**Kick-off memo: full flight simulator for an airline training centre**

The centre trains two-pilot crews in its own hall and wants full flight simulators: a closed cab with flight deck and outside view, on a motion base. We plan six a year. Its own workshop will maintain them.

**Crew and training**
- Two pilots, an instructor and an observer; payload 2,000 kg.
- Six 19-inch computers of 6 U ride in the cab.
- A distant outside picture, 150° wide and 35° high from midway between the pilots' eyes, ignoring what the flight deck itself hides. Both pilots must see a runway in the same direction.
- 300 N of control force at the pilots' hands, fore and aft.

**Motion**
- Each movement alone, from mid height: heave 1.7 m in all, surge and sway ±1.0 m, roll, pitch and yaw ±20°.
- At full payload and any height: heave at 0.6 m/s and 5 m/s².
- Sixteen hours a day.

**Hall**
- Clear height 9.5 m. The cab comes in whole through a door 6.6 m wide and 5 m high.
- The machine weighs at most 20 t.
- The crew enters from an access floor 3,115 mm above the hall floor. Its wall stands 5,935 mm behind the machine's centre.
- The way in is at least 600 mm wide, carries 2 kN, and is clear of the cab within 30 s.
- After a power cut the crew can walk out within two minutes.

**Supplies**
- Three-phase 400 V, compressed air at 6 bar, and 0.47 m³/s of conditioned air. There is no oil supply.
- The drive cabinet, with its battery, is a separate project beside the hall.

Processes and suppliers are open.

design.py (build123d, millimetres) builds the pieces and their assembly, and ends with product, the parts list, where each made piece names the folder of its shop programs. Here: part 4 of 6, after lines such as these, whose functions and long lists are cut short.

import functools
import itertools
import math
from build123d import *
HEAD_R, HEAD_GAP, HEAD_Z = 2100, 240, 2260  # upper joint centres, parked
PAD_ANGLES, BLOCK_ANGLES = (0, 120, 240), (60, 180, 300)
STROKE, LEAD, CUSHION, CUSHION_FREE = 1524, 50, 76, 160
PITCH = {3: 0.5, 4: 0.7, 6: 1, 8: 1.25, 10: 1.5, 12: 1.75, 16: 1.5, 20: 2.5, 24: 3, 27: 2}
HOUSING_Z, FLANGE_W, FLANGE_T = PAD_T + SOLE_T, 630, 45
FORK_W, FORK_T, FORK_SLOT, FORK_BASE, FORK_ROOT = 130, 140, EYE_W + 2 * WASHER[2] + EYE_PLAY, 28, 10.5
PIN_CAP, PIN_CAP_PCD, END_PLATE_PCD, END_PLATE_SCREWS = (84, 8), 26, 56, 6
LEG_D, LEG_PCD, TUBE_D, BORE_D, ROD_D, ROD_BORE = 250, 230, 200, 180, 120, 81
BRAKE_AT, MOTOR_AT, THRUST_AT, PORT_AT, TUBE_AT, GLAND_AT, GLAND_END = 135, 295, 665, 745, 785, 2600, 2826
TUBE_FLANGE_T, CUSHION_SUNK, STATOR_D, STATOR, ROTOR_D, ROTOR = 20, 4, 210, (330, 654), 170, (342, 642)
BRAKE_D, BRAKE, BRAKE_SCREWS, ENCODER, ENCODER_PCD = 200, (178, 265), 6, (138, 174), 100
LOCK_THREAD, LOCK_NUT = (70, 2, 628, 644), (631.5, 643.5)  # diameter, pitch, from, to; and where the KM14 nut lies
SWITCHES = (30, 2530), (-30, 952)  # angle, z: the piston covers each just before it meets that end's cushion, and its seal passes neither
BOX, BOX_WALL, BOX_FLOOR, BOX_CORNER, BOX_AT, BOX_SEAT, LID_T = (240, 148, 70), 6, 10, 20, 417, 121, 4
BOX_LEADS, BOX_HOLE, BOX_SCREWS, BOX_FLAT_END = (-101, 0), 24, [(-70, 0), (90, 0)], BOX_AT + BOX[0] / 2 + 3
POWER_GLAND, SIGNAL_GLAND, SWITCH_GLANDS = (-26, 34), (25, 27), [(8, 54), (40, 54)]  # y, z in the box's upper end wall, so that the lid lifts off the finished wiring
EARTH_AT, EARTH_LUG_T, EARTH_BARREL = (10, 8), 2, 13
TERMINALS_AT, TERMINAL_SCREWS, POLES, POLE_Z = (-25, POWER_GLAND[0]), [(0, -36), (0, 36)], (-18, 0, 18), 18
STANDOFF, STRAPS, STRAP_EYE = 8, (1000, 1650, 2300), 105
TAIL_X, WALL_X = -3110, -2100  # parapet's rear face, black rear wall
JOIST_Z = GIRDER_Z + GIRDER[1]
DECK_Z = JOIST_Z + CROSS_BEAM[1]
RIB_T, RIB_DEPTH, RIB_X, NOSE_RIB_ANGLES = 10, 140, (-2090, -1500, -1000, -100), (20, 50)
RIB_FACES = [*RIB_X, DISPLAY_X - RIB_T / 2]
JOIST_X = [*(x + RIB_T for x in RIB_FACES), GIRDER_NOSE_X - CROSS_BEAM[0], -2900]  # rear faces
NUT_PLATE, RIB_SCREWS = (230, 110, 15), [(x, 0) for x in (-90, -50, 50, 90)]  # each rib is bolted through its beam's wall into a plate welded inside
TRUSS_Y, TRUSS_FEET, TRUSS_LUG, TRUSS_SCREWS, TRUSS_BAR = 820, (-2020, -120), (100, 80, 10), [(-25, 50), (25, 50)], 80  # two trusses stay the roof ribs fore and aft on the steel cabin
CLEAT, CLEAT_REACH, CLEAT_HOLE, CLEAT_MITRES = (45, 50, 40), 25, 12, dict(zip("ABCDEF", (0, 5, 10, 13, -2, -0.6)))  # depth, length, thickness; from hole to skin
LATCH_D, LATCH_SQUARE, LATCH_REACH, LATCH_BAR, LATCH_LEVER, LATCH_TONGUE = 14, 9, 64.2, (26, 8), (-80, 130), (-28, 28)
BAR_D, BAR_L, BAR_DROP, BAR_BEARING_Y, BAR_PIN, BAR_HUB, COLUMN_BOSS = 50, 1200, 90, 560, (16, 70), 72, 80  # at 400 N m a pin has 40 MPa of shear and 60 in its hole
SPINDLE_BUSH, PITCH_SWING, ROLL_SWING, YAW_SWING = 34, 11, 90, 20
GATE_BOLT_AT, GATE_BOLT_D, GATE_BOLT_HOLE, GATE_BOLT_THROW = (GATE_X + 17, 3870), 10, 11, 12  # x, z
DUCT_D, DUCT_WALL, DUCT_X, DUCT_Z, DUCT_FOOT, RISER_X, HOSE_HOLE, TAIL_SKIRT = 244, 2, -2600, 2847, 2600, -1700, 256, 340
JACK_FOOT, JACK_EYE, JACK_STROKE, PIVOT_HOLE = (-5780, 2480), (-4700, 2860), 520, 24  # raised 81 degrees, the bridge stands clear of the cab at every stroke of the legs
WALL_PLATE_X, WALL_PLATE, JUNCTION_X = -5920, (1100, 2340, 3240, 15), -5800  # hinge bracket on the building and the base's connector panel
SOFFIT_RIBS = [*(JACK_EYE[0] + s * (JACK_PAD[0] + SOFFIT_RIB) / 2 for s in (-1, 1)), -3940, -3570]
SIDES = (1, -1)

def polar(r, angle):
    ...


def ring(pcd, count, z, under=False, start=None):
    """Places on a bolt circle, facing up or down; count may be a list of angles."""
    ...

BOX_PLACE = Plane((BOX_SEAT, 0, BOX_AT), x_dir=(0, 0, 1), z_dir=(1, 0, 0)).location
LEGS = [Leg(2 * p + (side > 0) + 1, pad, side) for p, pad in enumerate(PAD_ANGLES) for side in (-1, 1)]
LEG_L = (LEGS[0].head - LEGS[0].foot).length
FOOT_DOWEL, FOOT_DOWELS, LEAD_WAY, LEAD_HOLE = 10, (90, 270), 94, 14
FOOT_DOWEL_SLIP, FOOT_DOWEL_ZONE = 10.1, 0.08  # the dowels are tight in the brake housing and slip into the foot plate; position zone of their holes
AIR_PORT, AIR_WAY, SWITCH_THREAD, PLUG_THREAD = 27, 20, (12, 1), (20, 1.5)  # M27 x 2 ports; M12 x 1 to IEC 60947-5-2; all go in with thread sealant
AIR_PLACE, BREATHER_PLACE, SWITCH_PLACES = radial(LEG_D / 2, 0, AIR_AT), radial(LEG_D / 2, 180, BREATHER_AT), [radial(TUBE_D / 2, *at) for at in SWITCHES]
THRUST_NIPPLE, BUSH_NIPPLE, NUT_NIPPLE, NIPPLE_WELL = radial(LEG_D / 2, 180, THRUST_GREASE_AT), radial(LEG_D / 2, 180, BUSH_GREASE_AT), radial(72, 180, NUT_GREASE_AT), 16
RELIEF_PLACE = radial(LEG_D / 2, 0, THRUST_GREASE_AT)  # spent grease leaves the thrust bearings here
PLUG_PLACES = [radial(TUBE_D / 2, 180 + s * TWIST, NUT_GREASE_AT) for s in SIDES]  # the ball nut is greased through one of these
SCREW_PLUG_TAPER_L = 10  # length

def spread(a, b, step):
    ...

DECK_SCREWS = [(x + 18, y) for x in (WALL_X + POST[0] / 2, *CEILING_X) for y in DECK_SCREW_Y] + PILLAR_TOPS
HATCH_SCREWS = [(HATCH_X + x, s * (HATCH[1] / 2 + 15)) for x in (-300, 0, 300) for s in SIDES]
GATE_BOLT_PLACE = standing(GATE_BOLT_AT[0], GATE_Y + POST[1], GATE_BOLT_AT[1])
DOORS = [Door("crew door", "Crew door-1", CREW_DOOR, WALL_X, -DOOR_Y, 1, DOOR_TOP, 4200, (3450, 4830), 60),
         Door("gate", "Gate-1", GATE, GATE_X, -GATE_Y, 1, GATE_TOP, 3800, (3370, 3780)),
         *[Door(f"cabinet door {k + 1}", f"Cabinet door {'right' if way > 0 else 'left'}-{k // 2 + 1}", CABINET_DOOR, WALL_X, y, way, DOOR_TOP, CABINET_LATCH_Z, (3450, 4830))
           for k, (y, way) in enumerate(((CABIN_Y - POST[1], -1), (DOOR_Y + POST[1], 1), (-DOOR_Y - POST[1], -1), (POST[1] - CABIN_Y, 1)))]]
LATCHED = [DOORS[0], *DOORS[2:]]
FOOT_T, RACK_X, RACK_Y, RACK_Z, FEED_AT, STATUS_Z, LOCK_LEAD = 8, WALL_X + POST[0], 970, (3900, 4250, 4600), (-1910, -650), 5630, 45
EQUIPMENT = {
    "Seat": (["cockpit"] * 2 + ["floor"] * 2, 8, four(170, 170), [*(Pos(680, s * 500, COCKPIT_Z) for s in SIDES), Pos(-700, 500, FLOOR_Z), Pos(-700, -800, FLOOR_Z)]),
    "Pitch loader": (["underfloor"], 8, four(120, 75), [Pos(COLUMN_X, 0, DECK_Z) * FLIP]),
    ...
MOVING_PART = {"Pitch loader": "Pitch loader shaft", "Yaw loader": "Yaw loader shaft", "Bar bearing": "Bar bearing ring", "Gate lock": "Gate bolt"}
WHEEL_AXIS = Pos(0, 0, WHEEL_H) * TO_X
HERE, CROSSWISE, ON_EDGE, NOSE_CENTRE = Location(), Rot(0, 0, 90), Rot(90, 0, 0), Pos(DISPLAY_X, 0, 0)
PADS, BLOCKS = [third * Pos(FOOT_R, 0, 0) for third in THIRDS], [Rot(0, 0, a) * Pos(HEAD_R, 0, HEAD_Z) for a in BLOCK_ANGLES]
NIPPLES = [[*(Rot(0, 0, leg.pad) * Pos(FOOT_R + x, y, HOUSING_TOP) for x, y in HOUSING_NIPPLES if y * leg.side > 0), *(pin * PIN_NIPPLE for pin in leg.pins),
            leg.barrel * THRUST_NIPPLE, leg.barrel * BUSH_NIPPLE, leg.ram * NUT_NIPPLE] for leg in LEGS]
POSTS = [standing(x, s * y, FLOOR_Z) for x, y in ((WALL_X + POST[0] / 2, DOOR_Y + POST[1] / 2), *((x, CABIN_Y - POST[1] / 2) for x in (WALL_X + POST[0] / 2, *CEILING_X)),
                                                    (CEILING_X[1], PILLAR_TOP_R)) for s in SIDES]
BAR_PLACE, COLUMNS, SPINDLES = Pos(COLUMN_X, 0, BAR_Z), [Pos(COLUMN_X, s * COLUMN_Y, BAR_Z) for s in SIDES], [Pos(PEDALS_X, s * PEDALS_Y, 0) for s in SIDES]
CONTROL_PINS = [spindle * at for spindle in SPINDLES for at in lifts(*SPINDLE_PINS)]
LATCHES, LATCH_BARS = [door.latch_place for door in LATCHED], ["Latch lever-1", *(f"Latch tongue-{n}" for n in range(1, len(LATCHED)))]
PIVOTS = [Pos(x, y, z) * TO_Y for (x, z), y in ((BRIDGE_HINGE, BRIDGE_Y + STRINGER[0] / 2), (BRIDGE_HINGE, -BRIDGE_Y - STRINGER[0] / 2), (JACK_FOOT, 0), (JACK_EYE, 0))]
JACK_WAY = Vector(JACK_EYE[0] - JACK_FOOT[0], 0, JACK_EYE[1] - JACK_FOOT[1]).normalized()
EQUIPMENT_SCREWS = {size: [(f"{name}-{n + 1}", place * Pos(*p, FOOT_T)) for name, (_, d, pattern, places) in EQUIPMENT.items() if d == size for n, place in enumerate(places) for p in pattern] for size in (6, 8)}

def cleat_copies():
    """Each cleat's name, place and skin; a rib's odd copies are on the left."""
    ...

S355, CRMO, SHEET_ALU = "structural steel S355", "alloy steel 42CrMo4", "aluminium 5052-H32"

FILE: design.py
handed = lambda *names: [f"{name} {side}" for name in names for side in ("left", "right")]

MADE = {
    (S355, "black paint"): ["Floor pad", "Sole plate", "End plate", "Motor housing", "Leg tube", "Handrail left", "Handrail right", "Stanchion", "Rail foot", "Rail strut", "Parapet rib", "Gate hoop", "Gate cap",
                            "Cabin post", "Post cap", "Lintel", "Crew door", "Cabinet door left", "Cabinet door right"],
    (S355, "zinc steel"): ["Foot plate", "Brake housing", "Thrust housing", "Port ring", "Tube flange", "Tube head", "Rod collar", "Pin cap", "Block cap", "Foot fork", "Rod fork", "Door plate",
                           "Latch lever", "Latch tongue"],
    (S355, "steel"): ["Piston", "Bearing spacer"],
    (S355, "light grey paint"): ["Corner plate", "Main beam", "Inner girder", "Outer girder", "Joist", "Inner outrigger", "Outer outrigger", "Knee brace", "Cabin floor", "Landing",
                                 "Hose spigot", "Air duct", "Air riser", "Ceiling beam", "Cabin wall", "Bulkhead", "Projector deck", "Rack frame", "Partition", "Sleeper",
                                 "Cockpit floor", "Cockpit shell", "Window pillar", "Main panel", "Pedestal", "Console", "Rail beam", "Landing bearer", "Landing arm",
                                 "Pillar cap", "Deck beam", "Deck tie", "Projector stand", "Stand web", "Truss lug", "Nut plate", "Strike", "Plenum", "Plenum end", "Cockpit duct", "Cockpit riser"],
    (S355, "white paint"): ["Nose belly", "Chin plate", "Chin", "Gate post", "Gate jamb", "Gate", "Wall plate", "Hinge lug", "Jack lug", "Bridge lug", "Stringer", "Bridge tie",
                            "Bridge deck", "Bridge post", "Bridge rail", "Lock post", "Bridge soffit", "Bridge heel", "Threshold", "Switch plate", "Jack pad", "Post foot", "Deck edge", "Side plate",
                            "Edge plate", "Soffit rib"],
    (CRMO, "steel"): ["Foot journal", "Cross shaft", "Rotor shaft", "Seal sleeve"],  # from bar that is bought quenched and tempered (+QT)
    ("alloy steel 18CrNiMo7-6", "steel"): ["Joint pin"],  # case-hardened 1 mm deep to 58 to 62 HRC, threads masked, then ground
    ("steel C45", "chrome"): ["Piston rod"],
    ("steel C45", "steel"): ["Torque bar", "Rudder spindle"],
    ("cast steel", "black paint"): ["Foot housing"],
    ("ductile iron", "zinc steel"): ["Joint block"],
    ("phosphor bronze", "bronze"): ["Rod bush", "Guide ring", "Screw guide"],
    ("aluminium 6061-T6", "black paint"): ["Terminal box"],
    (SHEET_ALU, "black paint"): ["Box lid"],
    (SHEET_ALU, "white paint"): ["Belly cover", "Deck hatch"],
    (SHEET_ALU, "aluminium"): [*(f"Wall rib {c}" for c in "ABCDE"), *(f"Roof rib {c}" for c in "ABCD"), "Nose rib", "Dome rib", "Dome hub", "Roof truss"],
    ("ABS", "white paint"): ["Display housing", "Display roof", "Tail fairing", "Tail skirt", "Tail panel", *handed("Nose fairing", "Side fairing", "Side shell", "Side wing", "Parapet", "Roof")],
    ("ABS", "black paint"): ["Rear wall", "Rear header", *handed("Cheek", "Brow", "Parapet cap", "Cap end")],
    ("aluminium 6061-T6", "aluminium"): [f"Cleat {kind}" for kind in CLEAT_MITRES],
    ("ABS", "polished silver"): ["Mirror"],
    ("acrylic", "white plastic"): ["Screen"],
    ("rubber", "black rubber"): ["Bridge mat", "Gate sill"],
    ("FR4", "green"): ["Brake board"],
}


def bought(name, material, finish, grams, *threads):
    """Each thread is: male or not, diameter, pitch, and where it starts and ends on z."""
    return {"bought": name, "material": material, "finish": finish, "grams": grams,
            "threads": [{"male": male, "d": d, "pitch": pitch, "from": [0, 0, z0], "to": [0, 0, z1]} for male, d, pitch, z0, z1 in threads]}


def unit(name, finish, **parts):
    return {part.replace("_", " "): bought(name, "steel", finish, grams) for part, grams in parts.items()}


BOUGHT = {
    **{name: {"bought": f"ISO4762 {size}"} for name, size in {
        "Housing screw": "M20x70", "Block screw": "M20x80", "End plate screw": "M10x40", "Head screw": "M10x40", "Tie screw": "M10x200", "Tube screw": "M10x160",
        "Foot fork screw": "M12x50", "Rod fork screw": "M12x80", "Piston screw": "M12x45", "Nut screw": "M12x40", "Pin cap screw": "M8x20",
        "Block cap screw": "M8x25", "Brake screw": "M8x100", "Belly screw": "M8x12", "Floor screw": "M8x16", "Box screw": "M6x16", "Panel screw": "M6x16",
        "Hatch screw": "M6x12", "Plate screw": "M8x16", "Post foot screw": "M8x16", "Post bolt": "M8x60", "Rail bolt": "M10x90", "Encoder screw": "M4x12", "Terminal screw": "M4x12", "Lid screw": "M4x12", "Board screw": "M3x6"}.items()},
    "Sole bolt": {"bought": "ISO4017 M24x70"},
    "Pivot nut": {"bought": "ISO4032 M20"},
    "Rail nut": {"bought": "ISO4032 M10"},
    "Control pin": {"bought": "ISO2338 10x55"},
    "Bar pin": {"bought": "ISO2338 16x70"},
    "Fork dowel": {"bought": "ISO2338 20x45"},
    "Block dowel": {"bought": "ISO2338 20x45"},
    "Stator pin": {"bought": "ISO2338 10x20"},
    "Foot dowel": {"bought": "ISO2338 10x28"},
    "Cross pin": {"bought": "ISO2338 20x90"},
    **unit("frameless torque motor, 28 poles, 210 x 324, 400 V 30 kW, 354 N m rated, 633 N m peak, with winding sensor", "dark grey paint", Stator=28000, Rotor=25000),
    **unit("spring-applied brake 200, three discs, 24 V 60 W, 800 N m, with tapped holes for hand release", "blackened steel", Brake=15500, Brake_hub=2100),
    **unit("multi-turn absolute encoder, hollow shaft 30, 24 V", "aluminium", Encoder=420, Encoder_hub=180),
    **unit("ball screw 63 x 50, 1972 long, preloaded flanged nut", "steel", Ball_screw=44400, Ball_nut=14000),
    **unit("taper roller bearing 32018, 90 x 140 x 32", "steel", Foot_bearing_cup=560, Foot_bearing_cone=1190),
    **unit("taper roller bearing 30212, 60 x 110 x 23.75", "steel", Head_bearing_cup=300, Head_bearing_cone=600),
    **unit("cylindrical roller bearing NU210, 50 x 90 x 20", "steel", Tail_bearing_outer=360, Tail_bearing_inner=120),
    **unit("angular contact ball bearing 7314, 70 x 150 x 35", "steel", Thrust_bearing_outer=1200, Thrust_bearing_inner=1450),
    **unit("weld-on hinge 84 with 90 degree stop", "black paint", Hinge_pin_half=150, Hinge_socket_half=90),
    **unit("electric linear actuator 24 V 400 W, 12 kN, stroke 520, self-locking", "black paint", Jack_body=19000, Jack_rod=7000),
    **unit("geared servo actuator for control loading, 400 V 1 kW, hollow shaft 50, 400 N m, with torque transducer and encoder", "black paint", Pitch_loader=24000, Pitch_loader_shaft=3900),
    **unit("geared servo actuator for control loading, 400 V 400 W, hollow shaft 30, 120 N m, with torque transducer and encoder", "black paint", Yaw_loader=12000, Yaw_loader_shaft=1500),
    **unit("control column with wheel and geared servo actuator 48 V 200 W, 30 N m, with torque transducer and encoder", "black paint", Control_column=9000, Control_wheel=2000),
    **unit("tall pillow block with ball bearing, shaft 50, 90 high", "black paint", Bar_bearing=1500, Bar_bearing_ring=600),
    **unit("solenoid bolt 24 V 10 W, spring-locked, power to release, with hand release and contact", "zinc steel", Gate_lock=800, Gate_bolt=100),
    **unit("quarter-turn latch 70 x 70 with wing handle and spring detent, M22 stem, grip 64, square 9", "chrome", Door_latch=220, Latch_spindle=140),
    **{name: bought(f"hex flange bolt M{d} x {length}, class 8.8, zinc plated, DIN 6921, with locking patch", "steel", "zinc steel", grams, (True, d, PITCH[d], -plain, -length))
       for name, (d, length, plain, grams) in {"Cleat screw": (8, 50, 28, 28.6), "Rib screw": (12, 35, 5, 53), "Truss screw": (8, 20, 0, 17), "Latch screw": (6, 12, 0, 7),
                                               "Deck screw": (6, 12, 0, 7)}.items()},
    "Earth screw": bought("hex flange bolt M6 x 20, class 8.8, zinc plated, DIN 6921, with serrated locking flange", "steel", "zinc steel", 8, (True, 6, PITCH[6], 0, -20)),
    "Spindle bush": bought("flanged plain bush 30 x 34 x 26, flange 42, plastic", "PA6", "grey plastic", 9),
    "Bridge switch": bought("inductive proximity switch M12x1, range 4 mm, 24 V", "steel", "steel", 45, (True, *SWITCH_THREAD, 0, -33)),
    "Beacon": bought("signal tower 24 V 5 W, amber lamp and sounder, on a pole with M16x1.5 foot", "aluminium", "aluminium", 600, (True, 16, 1.5, 0, -16)),
    "Floor anchor": bought("bonded floor anchor M30 with washer and nut", "steel", "blackened steel", 1100),
    "Needle bearing": bought("drawn cup needle bearing HK5025, 50 x 58 x 25", "steel", "steel", 90),
    "Needle seal": bought("lip seal G 50 x 58 x 4, nbr", "rubber NBR", "black rubber", 5),
    "Foot shim": bought("shim ring DIN 988, 70 x 90 x 1", "steel", "steel", 20),
    "Head shim": bought("shim ring DIN 988, 90 x 110 x 1", "steel", "steel", 25),
    "Thrust washer": bought("thrust washer 50 x 76 x 2, bronze with PTFE", "bronze", "bronze", 42),
    "Foot seal": bought("rotary shaft seal 110 x 140 x 12, type A, nbr", "rubber NBR", "black rubber", 105),
    "Head seal": bought("rotary shaft seal 70 x 110 x 12, type A, nbr", "rubber NBR", "black rubber", 90),
    "Shaft seal": bought("rotary shaft seal 100 x 120 x 12, for 10 bar, fkm", "rubber FKM", "black rubber", 65),
    "Thrust seal": bought("rotary shaft seal 110 x 150 x 12, type A, nbr", "rubber NBR", "black rubber", 135),
    "Tail seal": bought("rotary shaft seal 50 x 72 x 8, type A, nbr", "rubber", "black rubber", 37.1),
    "Lead seal": bought("sealing insert 15 x 8 for a bore of 14 and two cables of 5, nbr", "rubber NBR", "black rubber", 1.2),
    "Grease relief": bought("grease relief valve M8, opens at 0.3 bar", "steel", "zinc steel", 7, (True, 8, 1.25, 0, -7)),
    "Rotor circlip": {**bought("external circlip DIN 471, 60 x 2", "spring steel", "blackened steel", 14), "flexible": True},
    "Brake circlip": {**bought("external circlip DIN 471, 45 x 1.75", "spring steel", "blackened steel", 8), "flexible": True},
    "Rod wiper": bought("rod wiper 120 x 135 x 10, nbr", "rubber NBR", "black rubber", 40),
    "Piston seal": bought("piston seal 180 x 159 x 8.1, ISO 7425-1, dry-running PTFE slipper on an nbr energiser", "rubber NBR", "black rubber", 65),
    "Tube seal": bought("O-ring 202 x 3, nbr", "rubber NBR", "black rubber", 6),
    "Spigot seal": bought("O-ring 75 x 3, nbr", "rubber NBR", "black rubber", 2),
    "Bonded seal": bought("bonded seal M12, 12.7 x 18 x 1.5, nitrile, 400 bar", "steel", "zinc steel", 1.1),
    "Retract cushion": bought("ring buffer 172 x 110 x 164, cellular rubber", "rubber", "black rubber", 1300),
    "Extend cushion": bought("ring buffer 172 x 126 x 160, cellular rubber", "rubber", "black rubber", 1100),
    "Rotor key": bought("parallel key DIN6885 A 18 x 11 x 100, steel C45", "steel", "steel", 150),
    "Brake key": bought("parallel key DIN6885 A 14 x 9 x 70, steel C45", "steel", "steel", 66),
    "Lock nut": bought("bearing lock nut KM14, M70 x 2", "steel", "steel", 250, (False, *LOCK_THREAD[:2], *LOCK_NUT)),
    "Tab washer": bought("tab washer MB14, 70 x 98 x 1.5", "steel", "steel", 32),
    "Air fitting": bought("hose barb fitting M27x2 with hose-burst valve, hose 25 mm, straight, brass", "brass", "brass", 240, (True, AIR_PORT, 2, 0, -14)),
    "End switch": bought("inductive proximity switch M12x1, pressure-proof face, range 3 mm, 24 V", "steel", "steel", 40, (True, *SWITCH_THREAD, 0, -9.5)),
    "Breather": bought("sintered breather M27x2", "brass", "brass", 150, (True, AIR_PORT, 2, 0, -14)),
    "Access plug": {**bought("taper screw plug DIN906 M20x1.5, steel, hexagon socket 10", "mild steel S235", "blackened steel", 19.3),
                    "threads": [{"male": True, "d": 20, "pitch": 1.5, "taper": "1:16", "from": [0, 0, 0], "to": [0, 0, -SCREW_PLUG_TAPER_L]}]},
    "Grease nipple": bought("grease nipple M8, DIN 71412 A, straight", "steel", "zinc steel", 7, (True, 8, 1.25, 0, -7)),
    "Cable strap": bought("cable strap 12 x 700 with eye, nylon", "PA6", "black plastic", 18),
    "Power gland": bought("brass cable gland M32 x 1.5, cable 15 to 22 mm, IP68", "brass", "chrome", 95, (True, 32, 1.5, 0, -8)),
    "Signal gland": bought("brass cable gland M16 x 1.5, cable 5 to 10 mm, IP68", "brass", "chrome", 30, (True, 16, 1.5, 0, -7)),
    "Standoff": bought("brass board spacer M3, 8 high, with stud", "brass", "brass", 1.8, (True, 3, 0.5, 0, -6), (False, 3, 0.5, STANDOFF, STANDOFF - 6)),
    "Motor terminals": bought("terminal block, 3 poles, 16 mm2, 690 V 85 A", "PA6", "grey plastic", 100),
    "Earth lug": bought("angled cable lug 16 mm2, M6", "copper", "zinc steel", 10),
    "Lead bush": bought("insulating bush 24 x 21 x 26, nylon", "PA6", "black plastic", 3),
    "Door pull": bought("flush pull 70 x 70 with M22 stem", "zinc", "chrome", 200, (True, 22, 1, 0, -16)),
    "Pull nut": bought("hex lock nut M22x1, 26 across flats, 2.5 high", "steel", "zinc steel", 4, (False, 22, 1, 0, 2.5)),
    "Pivot bolt": bought("shoulder screw 24 x 75, M20, hexagon head", "steel", "zinc steel", 440, (True, 20, 2.5, -75, -100)),
    "Connector panel": bought("floor connector panel for motor, signal, stop circuit and 400 V cab supply, with 6 bar air regulator, 6.5 bar relief valve and dump valve", "steel", "grey paint", 30000),
    "Roof fan": bought("roof extract fan 230 V 150 W", "ABS", "black plastic", 14000),
    **{name: bought(sold_as, material, finish, grams) for name, (sold_as, material, finish, grams) in {
        "Seat": ("crew seat on pedestal", "aluminium", "dark grey plastic", 48000),
        "Rudder pedals": ("rudder bar with pedals, bore 30, aircraft part", "aluminium", "aluminium", 5000),
        "Flight display": ("flight display unit 8 inch, 28 V 40 W", "aluminium", "black plastic", 4000),
        "Glareshield": ("autopilot control panel 28 V 30 W, aircraft part", "aluminium", "dark grey paint", 18000),
        "Throttle quadrant": ("throttle quadrant 28 V 100 W, aircraft part", "aluminium", "grey paint", 26000),
        "Overhead panel": ("overhead switch panel 28 V 150 W, aircraft part", "aluminium", "grey paint", 45000),
        "Touch screen": ("touch monitor 22 inch on stand, 230 V 40 W", "ABS", "black plastic", 8000),
        "Stop button": ("emergency stop station, two channels, 24 V", "ABS", "red plastic", 300),
        "Card rack": ("interface computer, rack 19, 6 U, 230 V 400 W", "aluminium", "aluminium", 24000),
        "Power box": ("distribution box 400 V 32 A with isolator, breakers, supplies of 24 V 5 A, 28 V 25 A and 48 V 20 A, and stop circuit terminals", "steel", "grey paint", 55000),
        "Projector": ("projector 230 V 700 W", "aluminium", "black plastic", 32000),
        "Speaker": ("active loudspeaker 230 V 100 W", "ABS", "black plastic", 5000),
        "Shaker": ("vibration transducer 230 V 400 W", "steel", "black paint", 10000),
        "Door contact": ("door stop with two-channel safety contact, 24 V", "steel", "zinc steel", 800),
        "Escape ladder": ("escape ladder 9 m, steel rope and aluminium rungs, made fast in its floor box", "aluminium", "red paint", 14000),
        "Status display": ("status monitor 22 inch, 24 V 30 W", "ABS", "black plastic", 3200)}.items()},
}
BOUGHT["Brake"]["threads"] = [{"male": False, "d": 4, "pitch": PITCH[4], "from": hole.position, "to": hole.position + Vector(0, 0, 10)} for hole in ring(ENCODER_PCD, 2, BRAKE[0])]
BOUGHT["Ball nut"]["threads"] = [{"male": False, "d": 8, "pitch": PITCH[8], "from": NUT_NIPPLE.position, "to": (NUT_NIPPLE * Pos(0, 0, -10)).position}]
BOUGHT["Door latch"]["threads"] = BOUGHT["Door pull"]["threads"]
BOUGHT["Latch spindle"]["threads"] = [{"male": False, "d": 6, "pitch": PITCH[6], "from": [0, 0, 0.5 - LATCH_REACH - LATCH_BAR[1]], "to": [0, 0, 15.5 - LATCH_REACH - LATCH_BAR[1]]}]
# Copies to a set: a pad, a leg, a universal joint or a door
TO_A_SET = {"Floor anchor": 10, "Sole bolt": 5, "Housing screw": 6, "Block screw": 6, "Belly screw": 4, "End plate screw": END_PLATE_SCREWS, "Pin cap screw": 3, "Foot fork screw": 4,
            "Rod fork screw": 4, "Piston screw": 4, "Nut screw": 6, "Tie screw": 8, "Tube screw": 12, "Head screw": 12, "Brake screw": BRAKE_SCREWS, "Lid screw": 4, "Block cap screw": 8,
            "Rib screw": len(RIB_SCREWS), "Cable strap": 3, "Bridge post": 3, "Post foot": 3, "Post foot screw": 6, "Post bolt": 3, "Rail bolt": 6, "Rail nut": 6, "Plate screw": 4, "Signal gland": 3, "Bonded seal": 4, "Grease nipple": 7, **dict.fromkeys([
                "Needle seal", "Head shim", "Spigot seal", "End switch", "Access plug", "Block dowel",
                "Foot bearing cup", "Foot bearing cone", "Foot seal", "Head bearing cup", "Head bearing cone", "Head seal", "Block cap", "Needle bearing", "Thrust washer",
                "Foot dowel", "Fork dowel", "Encoder screw", "Thrust bearing outer", "Thrust bearing inner", "Tube flange", "Box screw", "Terminal screw", "Standoff", "Board screw",
                "Hinge pin half", "Hinge socket half", "Stand web", "Bridge rail"], 2)}


def of(k, *names):
    """The copies that belong to set k."""
    return [f"{name}-{(k - 1) * TO_A_SET.get(name, 1) + n + 1}" for name in names for n in range(TO_A_SET.get(name, 1))]


def every(name, sets):
    return [copy for k in range(sets) for copy in of(k + 1, name)]


# ---------------------------------------------------------------- how it goes together
X, Y, Z = Vector(1, 0, 0), Vector(0, 1, 0), Vector(0, 0, 1)
UNDER_NOSE = -Z * 210, X * 2500  # the way out from under the cabin floor


def put(copies, way=None, travel=0):
    return {"put": [copies] if isinstance(copies, str) else copies, **({"from": way, "travel": travel} if travel else {})}


def led(copies, *moves):
    """Brought in round corners; the moves run from its place outward."""
    return {"put": copies, "path": list(moves)}


def group(name, way, travel, *steps):
    """Built aside, then brought in."""
    return [{"group": name, "steps": list(steps)}, put(f"@{name}", way, travel)]


def copies_in(steps):
    return [copy for step in steps for copy in (copies_in(step["steps"]) if "group" in step else step["put"]) if copy[0] != "@"]


def eye_steps(shaft, n, way):
    """A shaft with the needle bearings, seals and washers of universal joint n."""
    return [put(shaft), *(put(copy, way * s, 40) for name in ("Needle bearing", "Needle seal", "Thrust washer") for copy, s in zip(of(n, name), SIDES))]


def nipple_steps(k, *which):
    return [put(of(k, "Grease nipple")[n], Plane(NIPPLES[k - 1][n]).z_dir, 30) for n in which]


def pin_steps(n, way):
    return [put(of(n, "Joint pin"), -way, FORK_T + 5), put(of(n, "Pin cap"), way, 15), put(of(n, "Pin cap screw"), way, 25), *nipple_steps((n + 1) // 2, 3 - n % 2)]


def base_steps():
    steps = [put(every(name, 3), Z, 150) for name in ("Floor pad", "Floor anchor", "Sole plate", "Sole bolt", "Foot housing", "Housing screw")]
    for leg in LEGS:
        k, out = leg.k, leg.foot_axis
        rings, seals = of(k, "Foot bearing cup", "Foot bearing cone"), of(k, "Foot seal")
        steps += [put(rings[::2], -out, 60), put(seals[0], -out, 30), *group(f"journal {k}", -out, 340, *eye_steps(of(k, "Foot journal"), 2 * k - 1, leg.cap_ways[0])),
                  put(rings[1::2], out, 60), put(seals[1], out, 30), put(of(k, "Foot shim"), out, 40), put(of(k, "End plate"), out, 40), put(of(k, "End plate screw"), out, 50), *nipple_steps(k, 0, 1)]
    return [*steps, put("Beacon-1", Z, 30)]


def leg_steps(leg):
    k, up, side = leg.k, leg.along, leg.inward
    step = lambda way, travel, *names: put(of(k, *names), way, travel)
    stretched = lambda *rings: {"put": list(rings), "in_place": "opened"}
    thrust, flanges, dowels, rings = of(k, "Thrust bearing outer", "Thrust bearing inner"), of(k, "Tube flange"), of(k, "Fork dowel"), of(k, "Spigot seal")
    stator = group(f"stator {k}", -up, 540, put(of(k, "Motor housing")), step(up, 340, "Stator"), step(side, 25, "Stator pin"))
    motor = [put(of(k, "Thrust housing")), put(thrust[::2], -up, 60), step(up, 60, "Bearing spacer"), put(thrust[1::2], up, 50), step(up, 620, "Rotor shaft"),
             step(-up, 540, "Seal sleeve"), step(-up, 540, "Thrust seal"), step(-up, 530, "Tab washer"), step(-up, 530, "Lock nut"), step(side, 20, "Rotor key"), step(-up, 520, "Rotor"),
             step(-up, 300, "Rotor circlip"), *stator, step(-up, 170, "Tail bearing outer", "Tail bearing inner"),
             step(-up, 170, "Brake housing"), step(-up, 150, "Tail seal"), step(-up, 150, "Lead seal"), led(of(k, "Brake key"), side * 20, up * -130),
             step(-up, 140, "Brake", "Brake hub"), step(-up, 60, "Brake circlip"), step(-up, 160, "Brake screw"),
             step(-up, 70, "Encoder", "Encoder hub"), step(-up, 70, "Encoder screw"), step(-up, 30, "Foot dowel"), step(-up, 40, "Foot plate"), step(-up, 210, "Tie screw"),
             step(up, 110, "Port ring"), step(up, 100, "Shaft seal"), step(up, 70, "Retract cushion"), step(up, 100, "Tube seal")]
    ram = group(f"ram {k}", up, 120, put(of(k, "Piston")), step(-up, 60, "Guide ring"), stretched(*of(k, "Piston seal"), rings[0]), step(up, 20, "Piston rod"), step(-up, 220, "Bonded seal"),
                step(-up, 250, "Piston screw"), step(-up, 1910, "Ball screw", "Ball nut"), step(-up, 150, "Nut screw"), *nipple_steps(k, 6), step(up, 260, "Screw guide"))
    tube = group(f"tube {k}", up, 2100, put(of(k, "Leg tube")), put(flanges[0], -up, 40), put(flanges[1], up, 40))
    head = group(f"head {k}", up, 320, put(of(k, "Tube head")), step(up, 130, "Rod bush"), step(up, 30, "Rod wiper"), step(-up, 110, "Extend cushion"))
    round_tube = lambda name, way: [led(of(k, name)[n:n + 4], way, side.rotate(Axis((0, 0, 0), up), 30 * n + 60) * 200) for n in (0, 4, 8)]
    ends = [*round_tube("Head screw", up * -50), *group(f"collar {k}", up, 20, put(of(k, "Rod collar")), stretched(rings[1])), put(dowels[1], up, 30), step(up, 40, "Rod fork"), step(up, 90, "Rod fork screw"),
            put(dowels[0], -up, 30), step(-up, 40, "Foot fork"), step(-up, 60, "Foot fork screw")]
    box = [step(side, 100, name) for name in ("Terminal box", "Box screw", "Lead bush", "Earth lug", "Earth screw", "Motor terminals", "Terminal screw", "Standoff", "Brake board", "Board screw",
                                              "Box lid", "Lid screw")]
    box[2:2] = [step(up, 20, "Power gland"), step(up, 20, "Signal gland")]
    fittings = [put(copy, Plane(leg.barrel * place).z_dir, 45)
                for copy, place in zip(of(k, "Grease relief", "Air fitting", "Breather", "End switch", "Access plug"), [RELIEF_PLACE, AIR_PLACE, BREATHER_PLACE, *SWITCH_PLACES, *PLUG_PLACES])]
    return [*group(f"leg {k}", up, 140, *motor, *ram, step(side, 140, "Cross pin"), *tube, *round_tube("Tube screw", up * 170), *head, *ends, *box, *fittings, *nipple_steps(k, 4, 5),
                   {"put": of(k, "Cable strap"), "in_place": "tied"}), *pin_steps(2 * k - 1, leg.cap_ways[0])]


def head_steps():
    """The cab stands on trestles with its blocks over the rod forks; leg by leg, a cross shaft slides in through its bore and is pinned."""
    steps = []
    for leg in LEGS:
        k = leg.k
        steps += group(f"cross {k}", leg.head_axis, 420, *eye_steps(of(k, "Cross shaft"), 2 * k, leg.cap_ways[1]))
        for n, s in enumerate(SIDES):
            way = leg.head_axis * s
            steps += [put(of(k, "Head seal")[n], way, 50), put(of(k, "Head bearing cup", "Head bearing cone")[n::2], way, 40), put(of(k, "Head shim")[n], way, 20),
                      put(of(k, "Block cap")[n], way, 20), put(of(k, "Block cap screw")[4 * n:4 * n + 4], way, 30)]
        steps += pin_steps(2 * k, leg.cap_ways[1])
    return steps


def bearing(angle):
    return Vector(polar(1, angle))


def both(name, way, *hosts):
    """Rows for a left and a right copy; # stands for the copy's number, @ for its side."""
    named = lambda text, n, side: text.replace("#", n).replace("@", side)
    return [(named(name, n, side), Vector(way.X, s * way.Y, way.Z), [named(host, n, side) for host in hosts]) for n, side, s in (("1", "left", 1), ("2", "right", -1))]


# Rows of: a copy, the way it comes from, and the copies that it is welded or bonded to
FRAME = [
    *((f"Corner plate-{n}", Z, []) for n in (1, 2, 3)),
    *((f"Main beam-{n + 1}", Z, [f"Corner plate-{n + 1}", f"Corner plate-{(n + 2) % 3 + 1}"]) for n in range(3)),
    *((f"{girder} girder-{n}", Z, ["Main beam-1", f"Main beam-{n + 1}"]) for girder in ("Inner", "Outer") for n in (1, 2)),
    *((f"Joist-{n + 1}", Z, every("Inner girder", 2) + every("Outer girder", 2 * (x > WALL_X))) for n, x in enumerate(JOIST_X)),
    *both("Inner outrigger-#", X, "Joist-6"), *both("Outer outrigger-#", X, "Joist-6"), *both("Knee brace-#", Y, "Outer girder-#", "Joist-2"),
    *both("Rail beam-#", Z, "Joist-7"), *both("Landing bearer-#", Z, "Joist-1", "Joist-7"), *((f"Landing arm-{n + 1}", Z, [f"Landing bearer-{n % 2 + 1}"]) for n in range(4)),
    *((f"Nut plate-{n + 1}", Y * SIDES[n % 2], [f"Joist-{n // 2 + 1}"]) for n in range(2 * len(RIB_FACES))),
    *((f"Nut plate-{first + n}", bearing(s * angle), [f"{kind} outrigger-{n}"]) for kind, first, angle in zip(("Inner", "Outer"), (10, 12), NOSE_RIB_ANGLES) for n, s in zip((1, 2), SIDES)),
    ("Air riser-1", Z, []), ("Air duct-1", -X, ["Air riser-1"]), ("Hose spigot-1", -Z, ["Air duct-1"]),
    ("Plenum-1", Z, ["Air riser-1"]), *both("Plenum end-#", Z, "Plenum-1"), ("Air riser-2", -Z, ["Plenum-1"]), ("Cockpit duct-1", X, ["Air riser-2"]), ("Cockpit riser-1", Z, ["Cockpit duct-1"]),
    ("Cabin floor-1", Z, [*every("Joist", 6), "Plenum-1", *every("Plenum end", 2)]),
    ("Landing-1", Z, ["Joist-7", "Cabin floor-1", *every("Rail beam", 2), *every("Landing bearer", 2), *every("Landing arm", 4)]),
    ("Nose belly-1", -Z, ["Main beam-1"]), *((f"Chin plate-{n}", -Z, [f"Main beam-{n + 1}"]) for n in (1, 2)), *both("Chin-#", Y, "Chin plate-#"),
    *((copy, Z, ["Cabin floor-1"]) for copy in [*every("Sleeper", 4), "Console-1"]),
    *(row for n in range(1, len(POSTS) + 1) for row in ((f"Post cap-{2 * n - 1}", Z, ["Cabin floor-1"]), (f"Cabin post-{n}", Z, [f"Post cap-{2 * n - 1}"]), (f"Post cap-{2 * n}", Z, [f"Cabin post-{n}"]))),
    ("Strike-1", X, ["Cabin post-1"]), *both("Rack frame-#", Z, "Cabin floor-1"), *both("Partition-#", Z, "Cabin floor-1", "Rack frame-#"),
    ("Cockpit floor-1", Z, [*every("Sleeper", 4), "Cockpit riser-1"]), *((copy, Z, ["Cockpit floor-1"]) for copy in ["Cockpit shell-1", "Main panel-1", "Pedestal-1", *every("Window pillar", 5)]),
    *((f"Pillar cap-{n + 1}", Z, [pillar]) for n, pillar in enumerate(every("Window pillar", 5))),
    *((beam, Z, every("Post cap", last)[first::2]) for beam, first, last in (("Lintel-1", 1, 8), ("Ceiling beam-1", 9, 12), ("Ceiling beam-2", 13, 20))),
    *((f"Cabin wall-{n}", Y * s, [f"Cabin post-{n + m}" for m in (2, 4, 6)]) for n, s in zip((1, 2), SIDES)), *((f"Bulkhead-{n}", Z, [f"Cabin post-{n + 6}", "Cabin floor-1"]) for n in (1, 2)),
    *(row for n, post in ((1, "Lock post-1"), (2, "Gate post-1")) for row in ((post, Z, ["Landing-1"]), (f"Gate jamb-{n}", Z, ["Landing-1", post]))), *((foot, Z, ["Landing-1"]) for foot in every("Rail foot", 4)),
    *((f"Stanchion-{n}", Z, [f"Rail foot-{n + 2}"]) for n in (1, 2)), *both("Handrail @-1", Z, "Rail foot-#", "Stanchion-#"), *both("Rail strut-#", X, "Landing-1", "Handrail @-1"),
    *((f"Parapet rib-{n}", -X, ["Landing-1", upright]) for n, upright in enumerate(["Handrail left-1", "Handrail right-1", *every("Stanchion", 2)], 1)),
]
DECK = [("Projector deck-1", Z, []), *both("Deck beam-#", -Z, "Projector deck-1"), ("Deck tie-1", -Z, ["Projector deck-1", *every("Deck beam", 2)]),
        *((stand, Z, ["Projector deck-1"]) for stand in every("Projector stand", 3) + every("Truss lug", 4)),
        *((web, Plane(place).x_dir * s, ["Projector deck-1", f"Projector stand-{n}"]) for n, place in enumerate(EQUIPMENT["Projector"][3], 1) for web, s in zip(of(n, "Stand web"), SIDES))]
RIB_WAYS = [*((f"Wall rib {c}-{n}", -X) for c in "ABCDE" for n in (1, 2)),  # and the side that its screws come from
            *((f"Nose rib-{n + 1}", bearing(a - math.copysign(90, a))) for n, a in enumerate(s * a for a in NOSE_RIB_ANGLES for s in SIDES))]
ROOF_RIBS = [
    *(row for c in "ABCD" for row in both(f"Roof rib {c}-#", Z, f"Wall rib {c}-#")), ("Dome hub-1", Z, []),
    *((f"Dome rib-{n + 1}", Z, [rib, "Dome hub-1"]) for n, rib in enumerate(every("Nose rib", 4) + every("Wall rib E", 2))),
]
ROOF_TRUSSES = [(f"Roof truss-{n}", -Z, [*(f"Roof rib {c}-{n}" for c in "ABCD"), f"Dome rib-{n + 4}"]) for n in (1, 2)]
SKINS = [  # besides their cleats
    *both("Nose fairing @-1", bearing(45)), *both("Display housing-#", bearing(45)), *both("Display roof-#", Z),
    *both("Rear wall-#", -X, "Wall rib A-#", "Roof rib A-#"), ("Rear header-1", -X, every("Roof rib A", 2)),
    ("Tail fairing-1", -Z, ["Landing-1"]), ("Tail skirt-1", -Z, ["Tail fairing-1"]), *both("Tail panel-#", -X, "Tail fairing-1"),
    *both("Side fairing @-1", Y), *both("Parapet @-1", Y, "Side fairing @-1"), *both("Side shell @-1", Y), *both("Side wing @-1", Y, "Side shell @-1"), *both("Cheek @-1", Y),
    *both("Parapet cap @-1", Y, "Parapet @-1"), *both("Cap end @-1", Y, "Side wing @-1"), *both("Roof @-1", Z), *both("Brow @-1", Z, "Roof @-1"),
]
DOOR_POSTS = ["Cabin post-2", "Gate post-1", "Cabin post-3", "Cabin post-1", "Cabin post-2", "Cabin post-4"]
GATE_TRIM = [("Gate cap-1", Z, ["Gate-1"]), ("Gate hoop-1", Z, ["Gate cap-1"])]
DOOR_TRIM = [("Gate sill-1", -X, ["Gate-1"]), *((f"Door plate-{n}", -X, [door.copy]) for n, door in enumerate(DOORS[2:], 1))]
BRIDGE = [
    *both("Stringer-#", Y), *((tie, -Z, every("Stringer", 2)) for tie in every("Bridge tie", 4)), ("Bridge deck-1", Z, every("Bridge tie", 4)), ("Bridge soffit-1", -Z, every("Bridge tie", 4)),
    *both("Bridge heel-#", -Z, "Stringer-#", "Bridge soffit-1"), ("Jack pad-1", -Z, ["Bridge soffit-1"]), *both("Bridge lug-#", -Z, "Jack pad-1"), *both("Deck edge-#", Y, "Stringer-#"),
    *((rib, -Z, ["Bridge soffit-1"]) for rib in every("Soffit rib", len(SOFFIT_RIBS))),
    *(row for n, s in zip((1, 2), SIDES) for foot, post in zip(of(n, "Post foot"), of(n, "Bridge post")) for row in ((foot, Y * s, [f"Stringer-{n}"]), (post, Y * s, [foot, f"Deck edge-{n}"]))),
]
BRACKET = [("Wall plate-1", X, []), *((copy, X, ["Wall plate-1"]) for copy in [*every("Hinge lug", 4), *every("Jack lug", 2), "Switch plate-1"]), ("Threshold-1", Z, ["Wall plate-1", "Hinge lug-1", "Hinge lug-4"])]


def steps_of(rows, travel=100):
    return [led([copy], way * 15, Z * 3200) if copy.startswith("Rear wall") else put(copy, way, NUT_PLATE[0] + 10 if copy.startswith("Nut plate") else travel) for copy, way, _ in rows]


def joins_of(rows, how):
    return [[copy, host, how] for copy, _, hosts in rows for host in hosts]


def door_fittings(n):
    """What goes through the leaf of door n: its fixed part first."""
    return of(LATCHED.index(DOORS[n - 1]) + 1, "Door latch", "Latch spindle") if DOORS[n - 1] in LATCHED else ["Door pull-1"]


def door_copies(n):
    return [DOORS[n - 1].copy, door_fittings(n)[0], *of(n, "Hinge socket half", "Pull nut"), *(row[0] for row in GATE_TRIM if DOORS[n - 1].name == "gate"),
            *(copy for copy, _, hosts in DOOR_TRIM if DOORS[n - 1].copy in hosts)]


def equipment_steps(*hosts):
    """Each unit and then its screws; the doors stand open for what goes behind them."""
    steps, opened = [], {"aside": {copy: [-700, 0, 0] for n in range(1, len(DOORS) + 1) for copy in door_copies(n) + door_fittings(n)}}
    for name, (on, *_, places) in EQUIPMENT.items():
        for n, place in enumerate(places, 1):
            screws = [f"{kind}-{m}" for size, kind in ((6, "Panel screw"), (8, "Floor screw")) for m, (host, _) in enumerate(EQUIPMENT_SCREWS[size], 1) if host == f"{name}-{n}"]
            more, way = opened if on[n - 1] in ("left rack", "right rack") or name in ("Power box", "Door contact") else {}, Plane(place).z_dir
            parts = [f"{part}-{n}" for part in (name, MOVING_PART.get(name)) if part]
            unit, fixing = put(parts, way, 400 if on[n - 1] == "panel" else 100 if name in MOVING_PART else 250), put(screws, way, 170)
            if name == "Power box":
                unit = led(parts, Z * 10, -X * 500, Z * 2500)
            if name == "Throttle quadrant":
                unit = led(parts, Z * 30, -X * 900, Z * 2500)
            if (name, on[n - 1]) == ("Seat", "cockpit"):
                unit, fixing = led(parts, Z * 30, -X * 380, Z * 2500), led(screws, Z * 170, -X * 560, Z * 2500)
            if on[n - 1] == "underfloor":
                unit, fixing = led(parts, *UNDER_NOSE), led(screws, *UNDER_NOSE)
            steps += [unit | more, fixing | more] * (on[n - 1] in hosts)
    return steps


def control_steps():
    """Spindles and columns go down through both floors; the bar then slides in from the side, through bearings, columns and loader.
    Each cross pin goes in with a C-frame press, whose hollow anvil bears on the far side of the hub."""
    pins = every("Control pin", len(CONTROL_PINS))
    aft_and_up = lambda copies, lift: led(copies, Z * lift, -X * 900, Z * 2500)
    return [aft_and_up(every("Spindle bush", 2), 40), aft_and_up(every("Rudder spindle", 2), 410), aft_and_up(every("Rudder pedals", 2), 80),
            *(put(of(n, "Control column", "Control wheel"), Z, 300) for n in (1, 2)), put("Torque bar-1", Y, BAR_L + 50),
            led(every("Bar pin", 3), -X * 85, *UNDER_NOSE), led(pins[::2], -X * 60, *UNDER_NOSE), led(pins[1::2], X * 200, Z * 2500)]


def cleat_steps(first, last):
    return [step for n, (copy, place, _) in list(enumerate(cleat_copies(), 1))[first:last] for step in (put(copy, Plane(place).z_dir, 20), put(f"Cleat screw-{n}", Plane(place).z_dir, 55))]


def cab_steps():
    steps, tail = steps_of(FRAME), next(n for n, row in enumerate(cleat_copies()) if row[2] == "Tail panel-1")
    for n, door in enumerate(DOORS, 1):
        halves = of(n, "Hinge pin half", "Hinge socket half")
        steps += [*group(door.name, -X, 90, put(door.copy), put(door_fittings(n), -X, 90), put(of(n, "Pull nut"), X, 90)), put(halves[::2], -X, 30), put(halves[1::2], -X, 30)]
    display = [*(led([f"Mirror-{n}"], -X * 700, -Y * 1100 * s, -X * 6500) for n, s in zip((1, 2), SIDES)), *(led([f"Screen-{n}"], -Z * 350, -X * 6500) for n in (1, 2))]
    steps += [*steps_of(GATE_TRIM), *steps_of(DOOR_TRIM, 20), *equipment_steps("underfloor", "panel"), *control_steps(),
              *equipment_steps("floor", "cockpit", "pedestal", "console", "left rack", "right rack", "lintel", "landing", "lock post"), put(LATCH_BARS, X, 20), put(every("Latch screw", len(LATCHED)), X, 20),
              *group("deck", Z, 300, *steps_of(DECK), *equipment_steps("deck", "stand"), put("Deck hatch-1", -Z, 20), put(every("Hatch screw", len(HATCH_SCREWS)), -Z, 20)),
              put(every("Deck screw", len(DECK_SCREWS)), Z, 20),
              *group("ribs", Z, 3000, put([rib for rib, _ in RIB_WAYS]), *steps_of(ROOF_RIBS), *cleat_steps(0, tail), *display, *steps_of(ROOF_TRUSSES, 150)),
              put(every("Truss screw", 4 * len(TRUSS_SCREWS)), -Y, 30),
              *(put(of(n, "Rib screw"), way, 40) for n, (_, way) in enumerate(RIB_WAYS, 1)), *cleat_steps(tail, None),
              *steps_of(SKINS), put("Roof fan-1", Z, 50), *equipment_steps("header"), put(every("Belly cover", 3), -Z, 50), put(every("Belly screw", 3), -Z, 20)]
    blocks = [step for n in (1, 2, 3) for step in group(f"block {n}", -Z, 50, put(of(n, "Joint block")), put(of(n, "Block dowel"), Z, 30))]
    return group("cab", Z, 300, *steps, *blocks, put(every("Block screw", 3), -Z, 85))


def walkway_steps():
    steps = [*steps_of(BRIDGE), put("Bridge mat-1", Z, 20)]
    for n, s in zip((1, 2), SIDES):
        steps += [put(of(n, "Bridge rail"), -Y * s, 50), put(of(n, "Rail bolt"), Y * s, 110), put(of(n, "Rail nut"), -Y * s, 30), put(of(n, "Side plate"), Y * s, 20), put(of(n, "Plate screw"), Y * s, 20),
                  put(of(n, "Post foot screw", "Post bolt"), Y * s, 70)]
    return [*steps, put("Edge plate-1", -Y, 20), put(of(3, "Plate screw"), -Y, 20)]


def bridge_steps():
    return [*group("bracket", -X, 50, *steps_of(BRACKET)), *group("bridge", X, 300, *walkway_steps()),
            put(["Jack body-1", "Jack rod-1"], -Z, 100), put(every("Pivot bolt", 4), Y, 110), put(every("Pivot nut", 4), -Y, 30), put(every("Bridge switch", 3), Y, 40), put("Connector panel-1", Z, 50)]


def leg_joins(leg):
    k = leg.k
    pairs = lambda how, host, *names: [[copy, host, how] for copy in of(k, *names)]
    block = BLOCK_ANGLES.index((leg.pad + 60 * leg.side) % 360) + 1
    pressed = {"Foot journal": ["Foot bearing cone"], "Cross shaft": ["Head bearing cone"], "Motor housing": ["Stator", "Stator pin", "Lead bush"], "Brake housing": ["Tail bearing outer", "Foot dowel", "Tail seal", "Lead seal"],
               "Thrust housing": ["Thrust bearing outer", "Thrust seal"], "Port ring": ["Shaft seal"], "Tube head": ["Rod bush", "Rod wiper"], "Piston": ["Guide ring", "Piston seal"], "Ball screw": ["Screw guide"],
               "Rotor shaft": ["Rotor", "Brake hub", "Encoder hub", "Tail bearing inner", "Thrust bearing inner", "Cross pin"]}
    return [*(join for host, names in pressed.items() for join in pairs("press", f"{host}-{k}", *names)),
            *pairs("press", f"Foot housing-{(k + 1) // 2}", "Foot bearing cup", "Foot seal"), *pairs("press", f"Joint block-{block}", "Head bearing cup", "Head seal"),
            *([copy, f"{shaft}-{k}", "press"] for n, shaft in ((2 * k - 1, "Foot journal"), (2 * k, "Cross shaft")) for copy in of(n, "Needle bearing", "Needle seal")),
            *([copy, f"{host}-{k}", "press"] for copy, host in zip(of(k, "Fork dowel"), ("Foot plate", "Rod collar"))),
            *pairs("weld", f"Leg tube-{k}", "Tube flange"), *pairs("glue", f"Tube head-{k}", "Extend cushion"), *pairs("glue", f"Port ring-{k}", "Retract cushion"),
            *pairs("tie", f"Leg tube-{k}", "Cable strap"), *pairs("snap", f"Rotor shaft-{k}", "Rotor circlip", "Brake circlip")]


def cab_joins():
    hinges = [[copy, host, "weld"] for n, door in enumerate(DOORS, 1) for name, host in (("Hinge pin half", DOOR_POSTS[n - 1]), ("Hinge socket half", door.copy)) for copy in of(n, name)]
    return [*joins_of(FRAME + DECK + GATE_TRIM + ROOF_RIBS + ROOF_TRUSSES, "weld"), *hinges, *([f"Roof rib {c}-1", f"Roof rib {c}-2", "weld"] for c in "ABCD"),
            *joins_of(SKINS + DOOR_TRIM, "glue"), *([skin, copy, "glue"] for copy, _, skin in cleat_copies()), ["Mirror-1", "Mirror-2", "glue"], ["Screen-1", "Screen-2", "glue"],
            ["Roof fan-1", "Roof left-1", "glue"], *([bush, "Cockpit floor-1", "press"] for bush in every("Spindle bush", 2)), *([ring, "Torque bar-1", "press"] for ring in every("Bar bearing ring", 2)),
            *([pin, "Torque bar-1", "press"] for pin in every("Bar pin", 3)), *([f"Control pin-{n}", shaft, "press"] for n, shaft in enumerate(["Rudder spindle-1"] * 2 + ["Rudder spindle-2"] * 2, 1))]


def dowel_tolerances(d, way):
    """The foot dowels' holes, reamed in a jig with hardened bushes from the face where foot plate and brake housing meet."""
    return {"datums": [[LEG_PCD / 2, 0, BRAKE_AT]],
            "features": [{"at": hole.position, "d": d, "size": "H7", "position": FOOT_DOWEL_ZONE} for hole in ring(LEG_PCD, FOOT_DOWELS, BRAKE_AT + way * FOOT_DOWEL / 2)]}


def joins():
    dowels = [[copy, f"Joint block-{n}", "press"] for n in (1, 2, 3) for copy in of(n, "Block dowel")]
    return [*(join for leg in LEGS for join in leg_joins(leg)), *dowels, *cab_joins(), *joins_of(BRIDGE + BRACKET, "weld"), ["Bridge mat-1", "Bridge deck-1", "glue"]]


# ---------------------------------------------------------------- how it moves
def bodies():
    found = {"ground": [], "bridge": [*copies_in(walkway_steps()), "Pivot bolt-4", "Pivot nut-4"], "jack body": ["Jack body-1"], "jack rod": ["Jack rod-1"],
             **{door.name: door_copies(n) for n, door in enumerate(DOORS, 1)}, "gate bolt": ["Gate bolt-1"],
             **{f"{door.name} latch": [LATCH_BARS[n], *of(n + 1, "Latch spindle", "Latch screw")] for n, door in enumerate(LATCHED)},
             "columns": ["Torque bar-1", "Pitch loader shaft-1", *every("Bar bearing ring", 2), *every("Control column", 2), *every("Bar pin", 3)]}
    for n in (1, 2):
        found[f"wheel {n}"] = of(n, "Control wheel")
        found[f"pedals {n}"] = [*of(n, "Rudder pedals", "Rudder spindle", "Yaw loader shaft"), f"Control pin-{2 * n - 1}", f"Control pin-{2 * n}"]
    rest = lambda steps: [copy for copy in copies_in(steps) if not any(copy in body for body in found.values())]
    for leg in LEGS:
        k = leg.k
        found[f"journal {k}"] = of(k, "Foot journal", "Foot bearing cone", "Foot shim", "End plate", "End plate screw") + of(2 * k - 1, "Needle bearing", "Needle seal", "Thrust washer")
        found[f"cross {k}"] = of(k, "Cross shaft", "Head bearing cone") + of(2 * k, "Needle bearing", "Needle seal", "Thrust washer")
        found[f"rotor {k}"] = of(k, "Rotor shaft", "Rotor", "Rotor key", "Brake key", "Brake hub", "Encoder hub", "Tail bearing inner", "Thrust bearing inner", "Bearing spacer",
                                 "Seal sleeve", "Rotor circlip", "Brake circlip", "Tab washer", "Lock nut", "Ball screw", "Cross pin", "Screw guide")
        found[f"ram {k}"] = [*of(k, "Ball nut", "Nut screw", "Piston", "Guide ring", "Piston seal", "Spigot seal", "Bonded seal", "Piston screw", "Piston rod", "Rod collar", "Rod fork", "Rod fork screw"),
                             of(k, "Fork dowel")[1], *of(k, "Grease nipple")[3::3], *of(2 * k, "Joint pin", "Pin cap", "Pin cap screw")]
        found[f"barrel {k}"] = rest(leg_steps(leg))
    found["cab"] = rest(head_steps() + cab_steps())
    return found

def joints():
    hinge = lambda name, on, moves, at, axis, **more: {"name": name, "type": "hinge", "on": on, "moves": moves, "at": at, "axis": axis, **more}
    found = [hinge("bridge", "ground", "bridge", PIVOTS[0].position, Y), hinge("jack foot", "ground", "jack body", PIVOTS[2].position, Y),
             hinge("jack", "jack body", "jack rod", PIVOTS[2].position, JACK_WAY, type="slide", range=[0, JACK_STROKE])]
    for leg in LEGS:
        k = leg.k
        found += [hinge(f"foot roll {k}", "ground", f"journal {k}", leg.foot, leg.foot_axis), hinge(f"foot pin {k}", f"journal {k}", f"barrel {k}", leg.foot, leg.foot_pin),
                  hinge(f"leg {k}", f"barrel {k}", f"ram {k}", leg.foot, leg.along, type="turn-slide", range={"slide": [0, STROKE]}, after={"jack": JACK_STROKE}),
                  hinge(f"screw {k}", f"barrel {k}", f"rotor {k}", leg.foot, leg.along), hinge(f"head pin {k}", f"ram {k}", f"cross {k}", leg.head, leg.head_pin)]
    found += [hinge("head roll 1", "cross 1", "cab", LEGS[0].head, LEGS[0].head_axis), hinge("gate bolt", "cab", "gate bolt", GATE_BOLT_PLACE.position, Y, type="slide", range=[0, GATE_BOLT_THROW]),
              hinge("columns", "cab", "columns", BAR_PLACE.position, Y, range=[-PITCH_SWING, PITCH_SWING])]
    for n, (column, spindle) in enumerate(zip(COLUMNS, SPINDLES), 1):
        found += [hinge(f"wheel {n}", "columns", f"wheel {n}", (column * WHEEL_AXIS).position, X, range=[-ROLL_SWING, ROLL_SWING]),
                  hinge(f"pedals {n}", "cab", f"pedals {n}", spindle.position + Z * DECK_Z, Z, range=[-YAW_SWING, YAW_SWING])]
    leaf_hinge = lambda door, bar, **after: hinge(door.name, "cab", door.name, door.axis, Z * door.way, range=[0, 90], holds_by=bar, after=after)
    found.append(leaf_hinge(DOORS[1], ["Gate bolt-1", "Gate-1"], **{"gate bolt": GATE_BOLT_THROW}))
    for n, door in enumerate(LATCHED):
        latch, keeper = f"{door.name} latch", f"Rack frame-{(n + 1) // 2}" if n else "Strike-1"
        found += [leaf_hinge(door, [LATCH_BARS[n], keeper], **{latch: 90}), hinge(latch, door.name, latch, LATCHES[n].position, X, range=[0, 90], holds_by=of(n + 1, "Door latch", "Latch spindle"))]
    return found


# Surge, sway, heave, roll, pitch, yaw: rise, take-off, a turn each way, braking
FLIGHT = [(0, 0, 970, 0, 0, 0), (400, 0, 1300, 0, -16, 0), (0, 400, 1000, -14, 0, 10), (0, -400, 1000, 14, 0, -10), (-400, 0, 800, 0, 12, 0), (0, 0, 970, 0, 0, 0)]


def strokes(x=0, y=0, z=0, roll=0, pitch=0, yaw=0):
    """How far each leg runs out for a pose of the cab."""
    pose = Pos(x, y, HEAD_Z + z) * Rot(roll, pitch, yaw) * Pos(0, 0, -HEAD_Z)
    return {f"leg {leg.k}.slide": round(((pose * Pos(leg.head)).position - leg.foot).length - LEG_L) for leg in LEGS}


def controls(roll, pitch, yaw):
    """What the pilots do to fly that pose; the host computer keeps both wheels and both rudder bars in step."""
    return {"columns": round(0.6 * pitch), **{f"wheel {n}": 5 * roll for n in (1, 2)}, **{f"pedals {n}": 1.5 * yaw for n in (1, 2)}}


# ---------------------------------------------------------------- cables and hoses
ORANGE, GREY, BLACK = "#e8641b plastic", "grey plastic", "black rubber"


def cable(d, finish, *points):
    """Each point is a body, a place and, where it matters, the way the cable runs there."""
    at = [Vector(point[1]) for point in points]
    way = lambda n: sum(((at[m + 1] - at[m]).normalized() for m in (n - 1, n) if 0 <= m < len(at) - 1), Vector())
    return {"d": d, "finish": finish, "through": [[point[0], at[n], (Vector(point[2]) if len(point) > 2 else way(n)).normalized()] for n, point in enumerate(points)]}


def laid(body, corners, radius, place=HERE):
    """Straight runs between corners, which are rounded."""
    at = [(place * Pos(corner)).position for corner in corners]
    points = []
    for n, (a, b) in enumerate(zip(at, at[1:])):
        way, back = (b - a).normalized(), min(radius, 0.48 * (b - a).length)
        points += [(body, a + way * back * (n > 0), way), (body, b - way * back * (n < len(at) - 2), way)]
    return points


def leg_cables(leg):
    barrel, wall, pole, board = f"barrel {leg.k}", BOX[0] / 2, BOX_FLOOR + POLE_Z, BOX_FLOOR + STANDOFF + 12
    in_box = lambda *corners: [(BOX_PLACE * Pos(corner)).position for corner in corners]
    lead = lambda d, finish, radius, *corners: cable(d, finish, *laid(barrel, corners, radius, leg.barrel))

    def feed(n, d, finish, *last):
        lane, aside = 100 + 70 * ((leg.k + 1) % 6) + (0, 17, 40)[n], leg.side * (330, 380, -430)[n]
        floor = [(JUNCTION_X + 400, lane, d / 2), (-500, lane, d / 2), *(Vector(r, aside, d / 2).rotate(Axis.Z, leg.pad) for r in (1100, 1800))]
        return cable(d, finish, ("ground", (JUNCTION_X, lane, 60), X), *laid("ground", floor, 300), *last)

    s, z = leg.side, HOUSING_Z + 52 + 18 * leg.side
    round_housing = laid("ground", [(-400, -s * 390, z), (540, -s * 380, z), (630, 0, z), (540, s * 380, z), (-400, s * 440, z)], 180, PADS[(leg.k - 1) // 2])
    lead_hole = lambda x: [(BOX_LEADS[0] + x, 5, 45), (BOX_LEADS[0] + x, 5, -26)]
    tube_side = [Vector(r, 0, z).rotate(Axis.Z, SWITCHES[0][0]) for r, z in ((STRAP_EYE, STRAPS[-1] + 60), (STRAP_EYE, STRAPS[0] - 60), (150, TUBE_AT + 50))]
    switch = lambda n: [(SWITCH_PLACES[n] * Pos(0, 0, z)).position for z in (30, 80)]
    to_board = lambda n, y: in_box((wall + 90, *SWITCH_GLANDS[n]), (wall - 30, *SWITCH_GLANDS[n]), (52, y, SWITCH_GLANDS[n][1]), (52, y, board))
    into_box = lambda gland, *inside: laid(barrel, [(wall + 120, gland[0], gland[1] + 180), (wall + 120, *gland), *inside], 80, leg.box)
    sheath, sleeved, lug = (wall - 20, *POWER_GLAND), (BOX_LEADS[0] + 18, -4, pole), (EARTH_AT[0] + EARTH_BARREL, EARTH_AT[1])
    clamps = [(finish, Vector(*TERMINALS_AT, pole) + Y * y) for y, finish in zip(POLES, ("brown plastic", "black plastic", GREY))]
    core = lambda finish, a, b: cable(6, finish, *((barrel, (leg.box * Pos(end)).position, -leg.along) for end in (a, b)))
    return [feed(0, 22, ORANGE, *into_box(POWER_GLAND, sheath)), feed(1, 10, GREY, *into_box(SIGNAL_GLAND, (wall - 20, *SIGNAL_GLAND))),
            feed(2, 35, BLACK, *round_housing, *laid(barrel, [(0, 0, 70), (0, 0, 55)], 0, leg.barrel * AIR_PLACE)),
            *(core(finish, sheath, at + X * 3) for finish, at in clamps), *(core(finish, at - X * 3, sleeved) for finish, at in clamps),
            lead(6, "green plastic", 18, *in_box(sheath, (lug[0] + 40, 0, 52), (*lug, 52), (*lug, BOX_FLOOR + 8))),
            *(lead(5, GREY, 15, *in_box((wall - 20, *SIGNAL_GLAND), (70, 18, z), (x, 28, z), (x, 28, board))) for x, z in ((-46, 60), (0, 52))),
            lead(12, BLACK, 12, *in_box(sleeved, (BOX_LEADS[0], -4, pole), (BOX_LEADS[0], -4, -26), (STATOR[0] - BOX_AT, -4, -26))),
            lead(5, BLACK, 12, *in_box((-54, 58, board), (-62, 54, 50), *lead_hole(2.6)), (LEAD_WAY - 2, -3, 302), (LEAD_WAY - 2, -3, 255), (LEAD_WAY + 3, -3, 240), (LEAD_WAY - 9, -3, 240)),
            lead(5, GREY, 12, *in_box((40, 28, board), (30, 42, 58), (-62, 42, 58), *lead_hole(-2.6)), (LEAD_WAY - 2, 3, 298), (LEAD_WAY - 2, 3, sum(ENCODER) / 2), (40, 3, sum(ENCODER) / 2)),
            lead(5, BLACK, 40, *switch(0), *tube_side, *in_box((wall + 165, -75, 54), (wall + 165, *SWITCH_GLANDS[0])), *to_board(0, 45)), lead(5, BLACK, 40, *switch(1), *to_board(1, 59))]


HOSE_D, HOSE_PITCH, HOSE_HANGS = 270, 100, 1000  # so much of its length rides with the cab
HOSE = [(DUCT_X, 0, DUCT_FOOT + 80), (-2560, 0, 1930), (-2450, -60, 1330), (-2200, -160, 730), (-1800, -380, 430), (-1480, -400, 280), (-1400, -200, 180), (-1650, -70, 140),
        (-2480, -120, 140), (-3400, -150, 140), (-4300, -170, 140), (JUNCTION_X, -250, 160)]
BUNDLE = [("ground", (WALL_PLATE_X, -520, 3180), X), ("ground", (-5400, FEED_AT[1], 2900)), ("ground", (-4890, FEED_AT[1], 1810)), ("ground", (-4340, FEED_AT[1], 970)),
          ("ground", (-3690, FEED_AT[1], 630)), ("ground", (-2920, FEED_AT[1], 920)), ("cab", (-2400, FEED_AT[1], 1690)), ("cab", (*FEED_AT, JOIST_Z), Z)]


def air_hose():
    """The yellow hose and its black wear helix."""
    line = Edge.make_spline([Vector(p) for p in HOSE], tangents=[-Z, -X])
    stations = [("cab" if s < HOSE_HANGS else "ground", line @ (s / line.length), line % (s / line.length)) for s in spread(0, line.length, HOSE_PITCH / 6)]
    helix, out = [], X
    for body, at, way in stations:
        out = (out - way * out.dot(way)).normalized().rotate(Axis((0, 0, 0), way), 60)
        helix.append((body, at + out * (HOSE_D / 2 - 3), way.cross(out) + way * HOSE_PITCH / math.pi / HOSE_D))
    return [cable(HOSE_D, "#d9ad1c plastic", *stations[:-9:18], stations[-1]), *(cable(16, BLACK, *(point for point in helix if point[0] == body)) for body in ("cab", "ground"))]
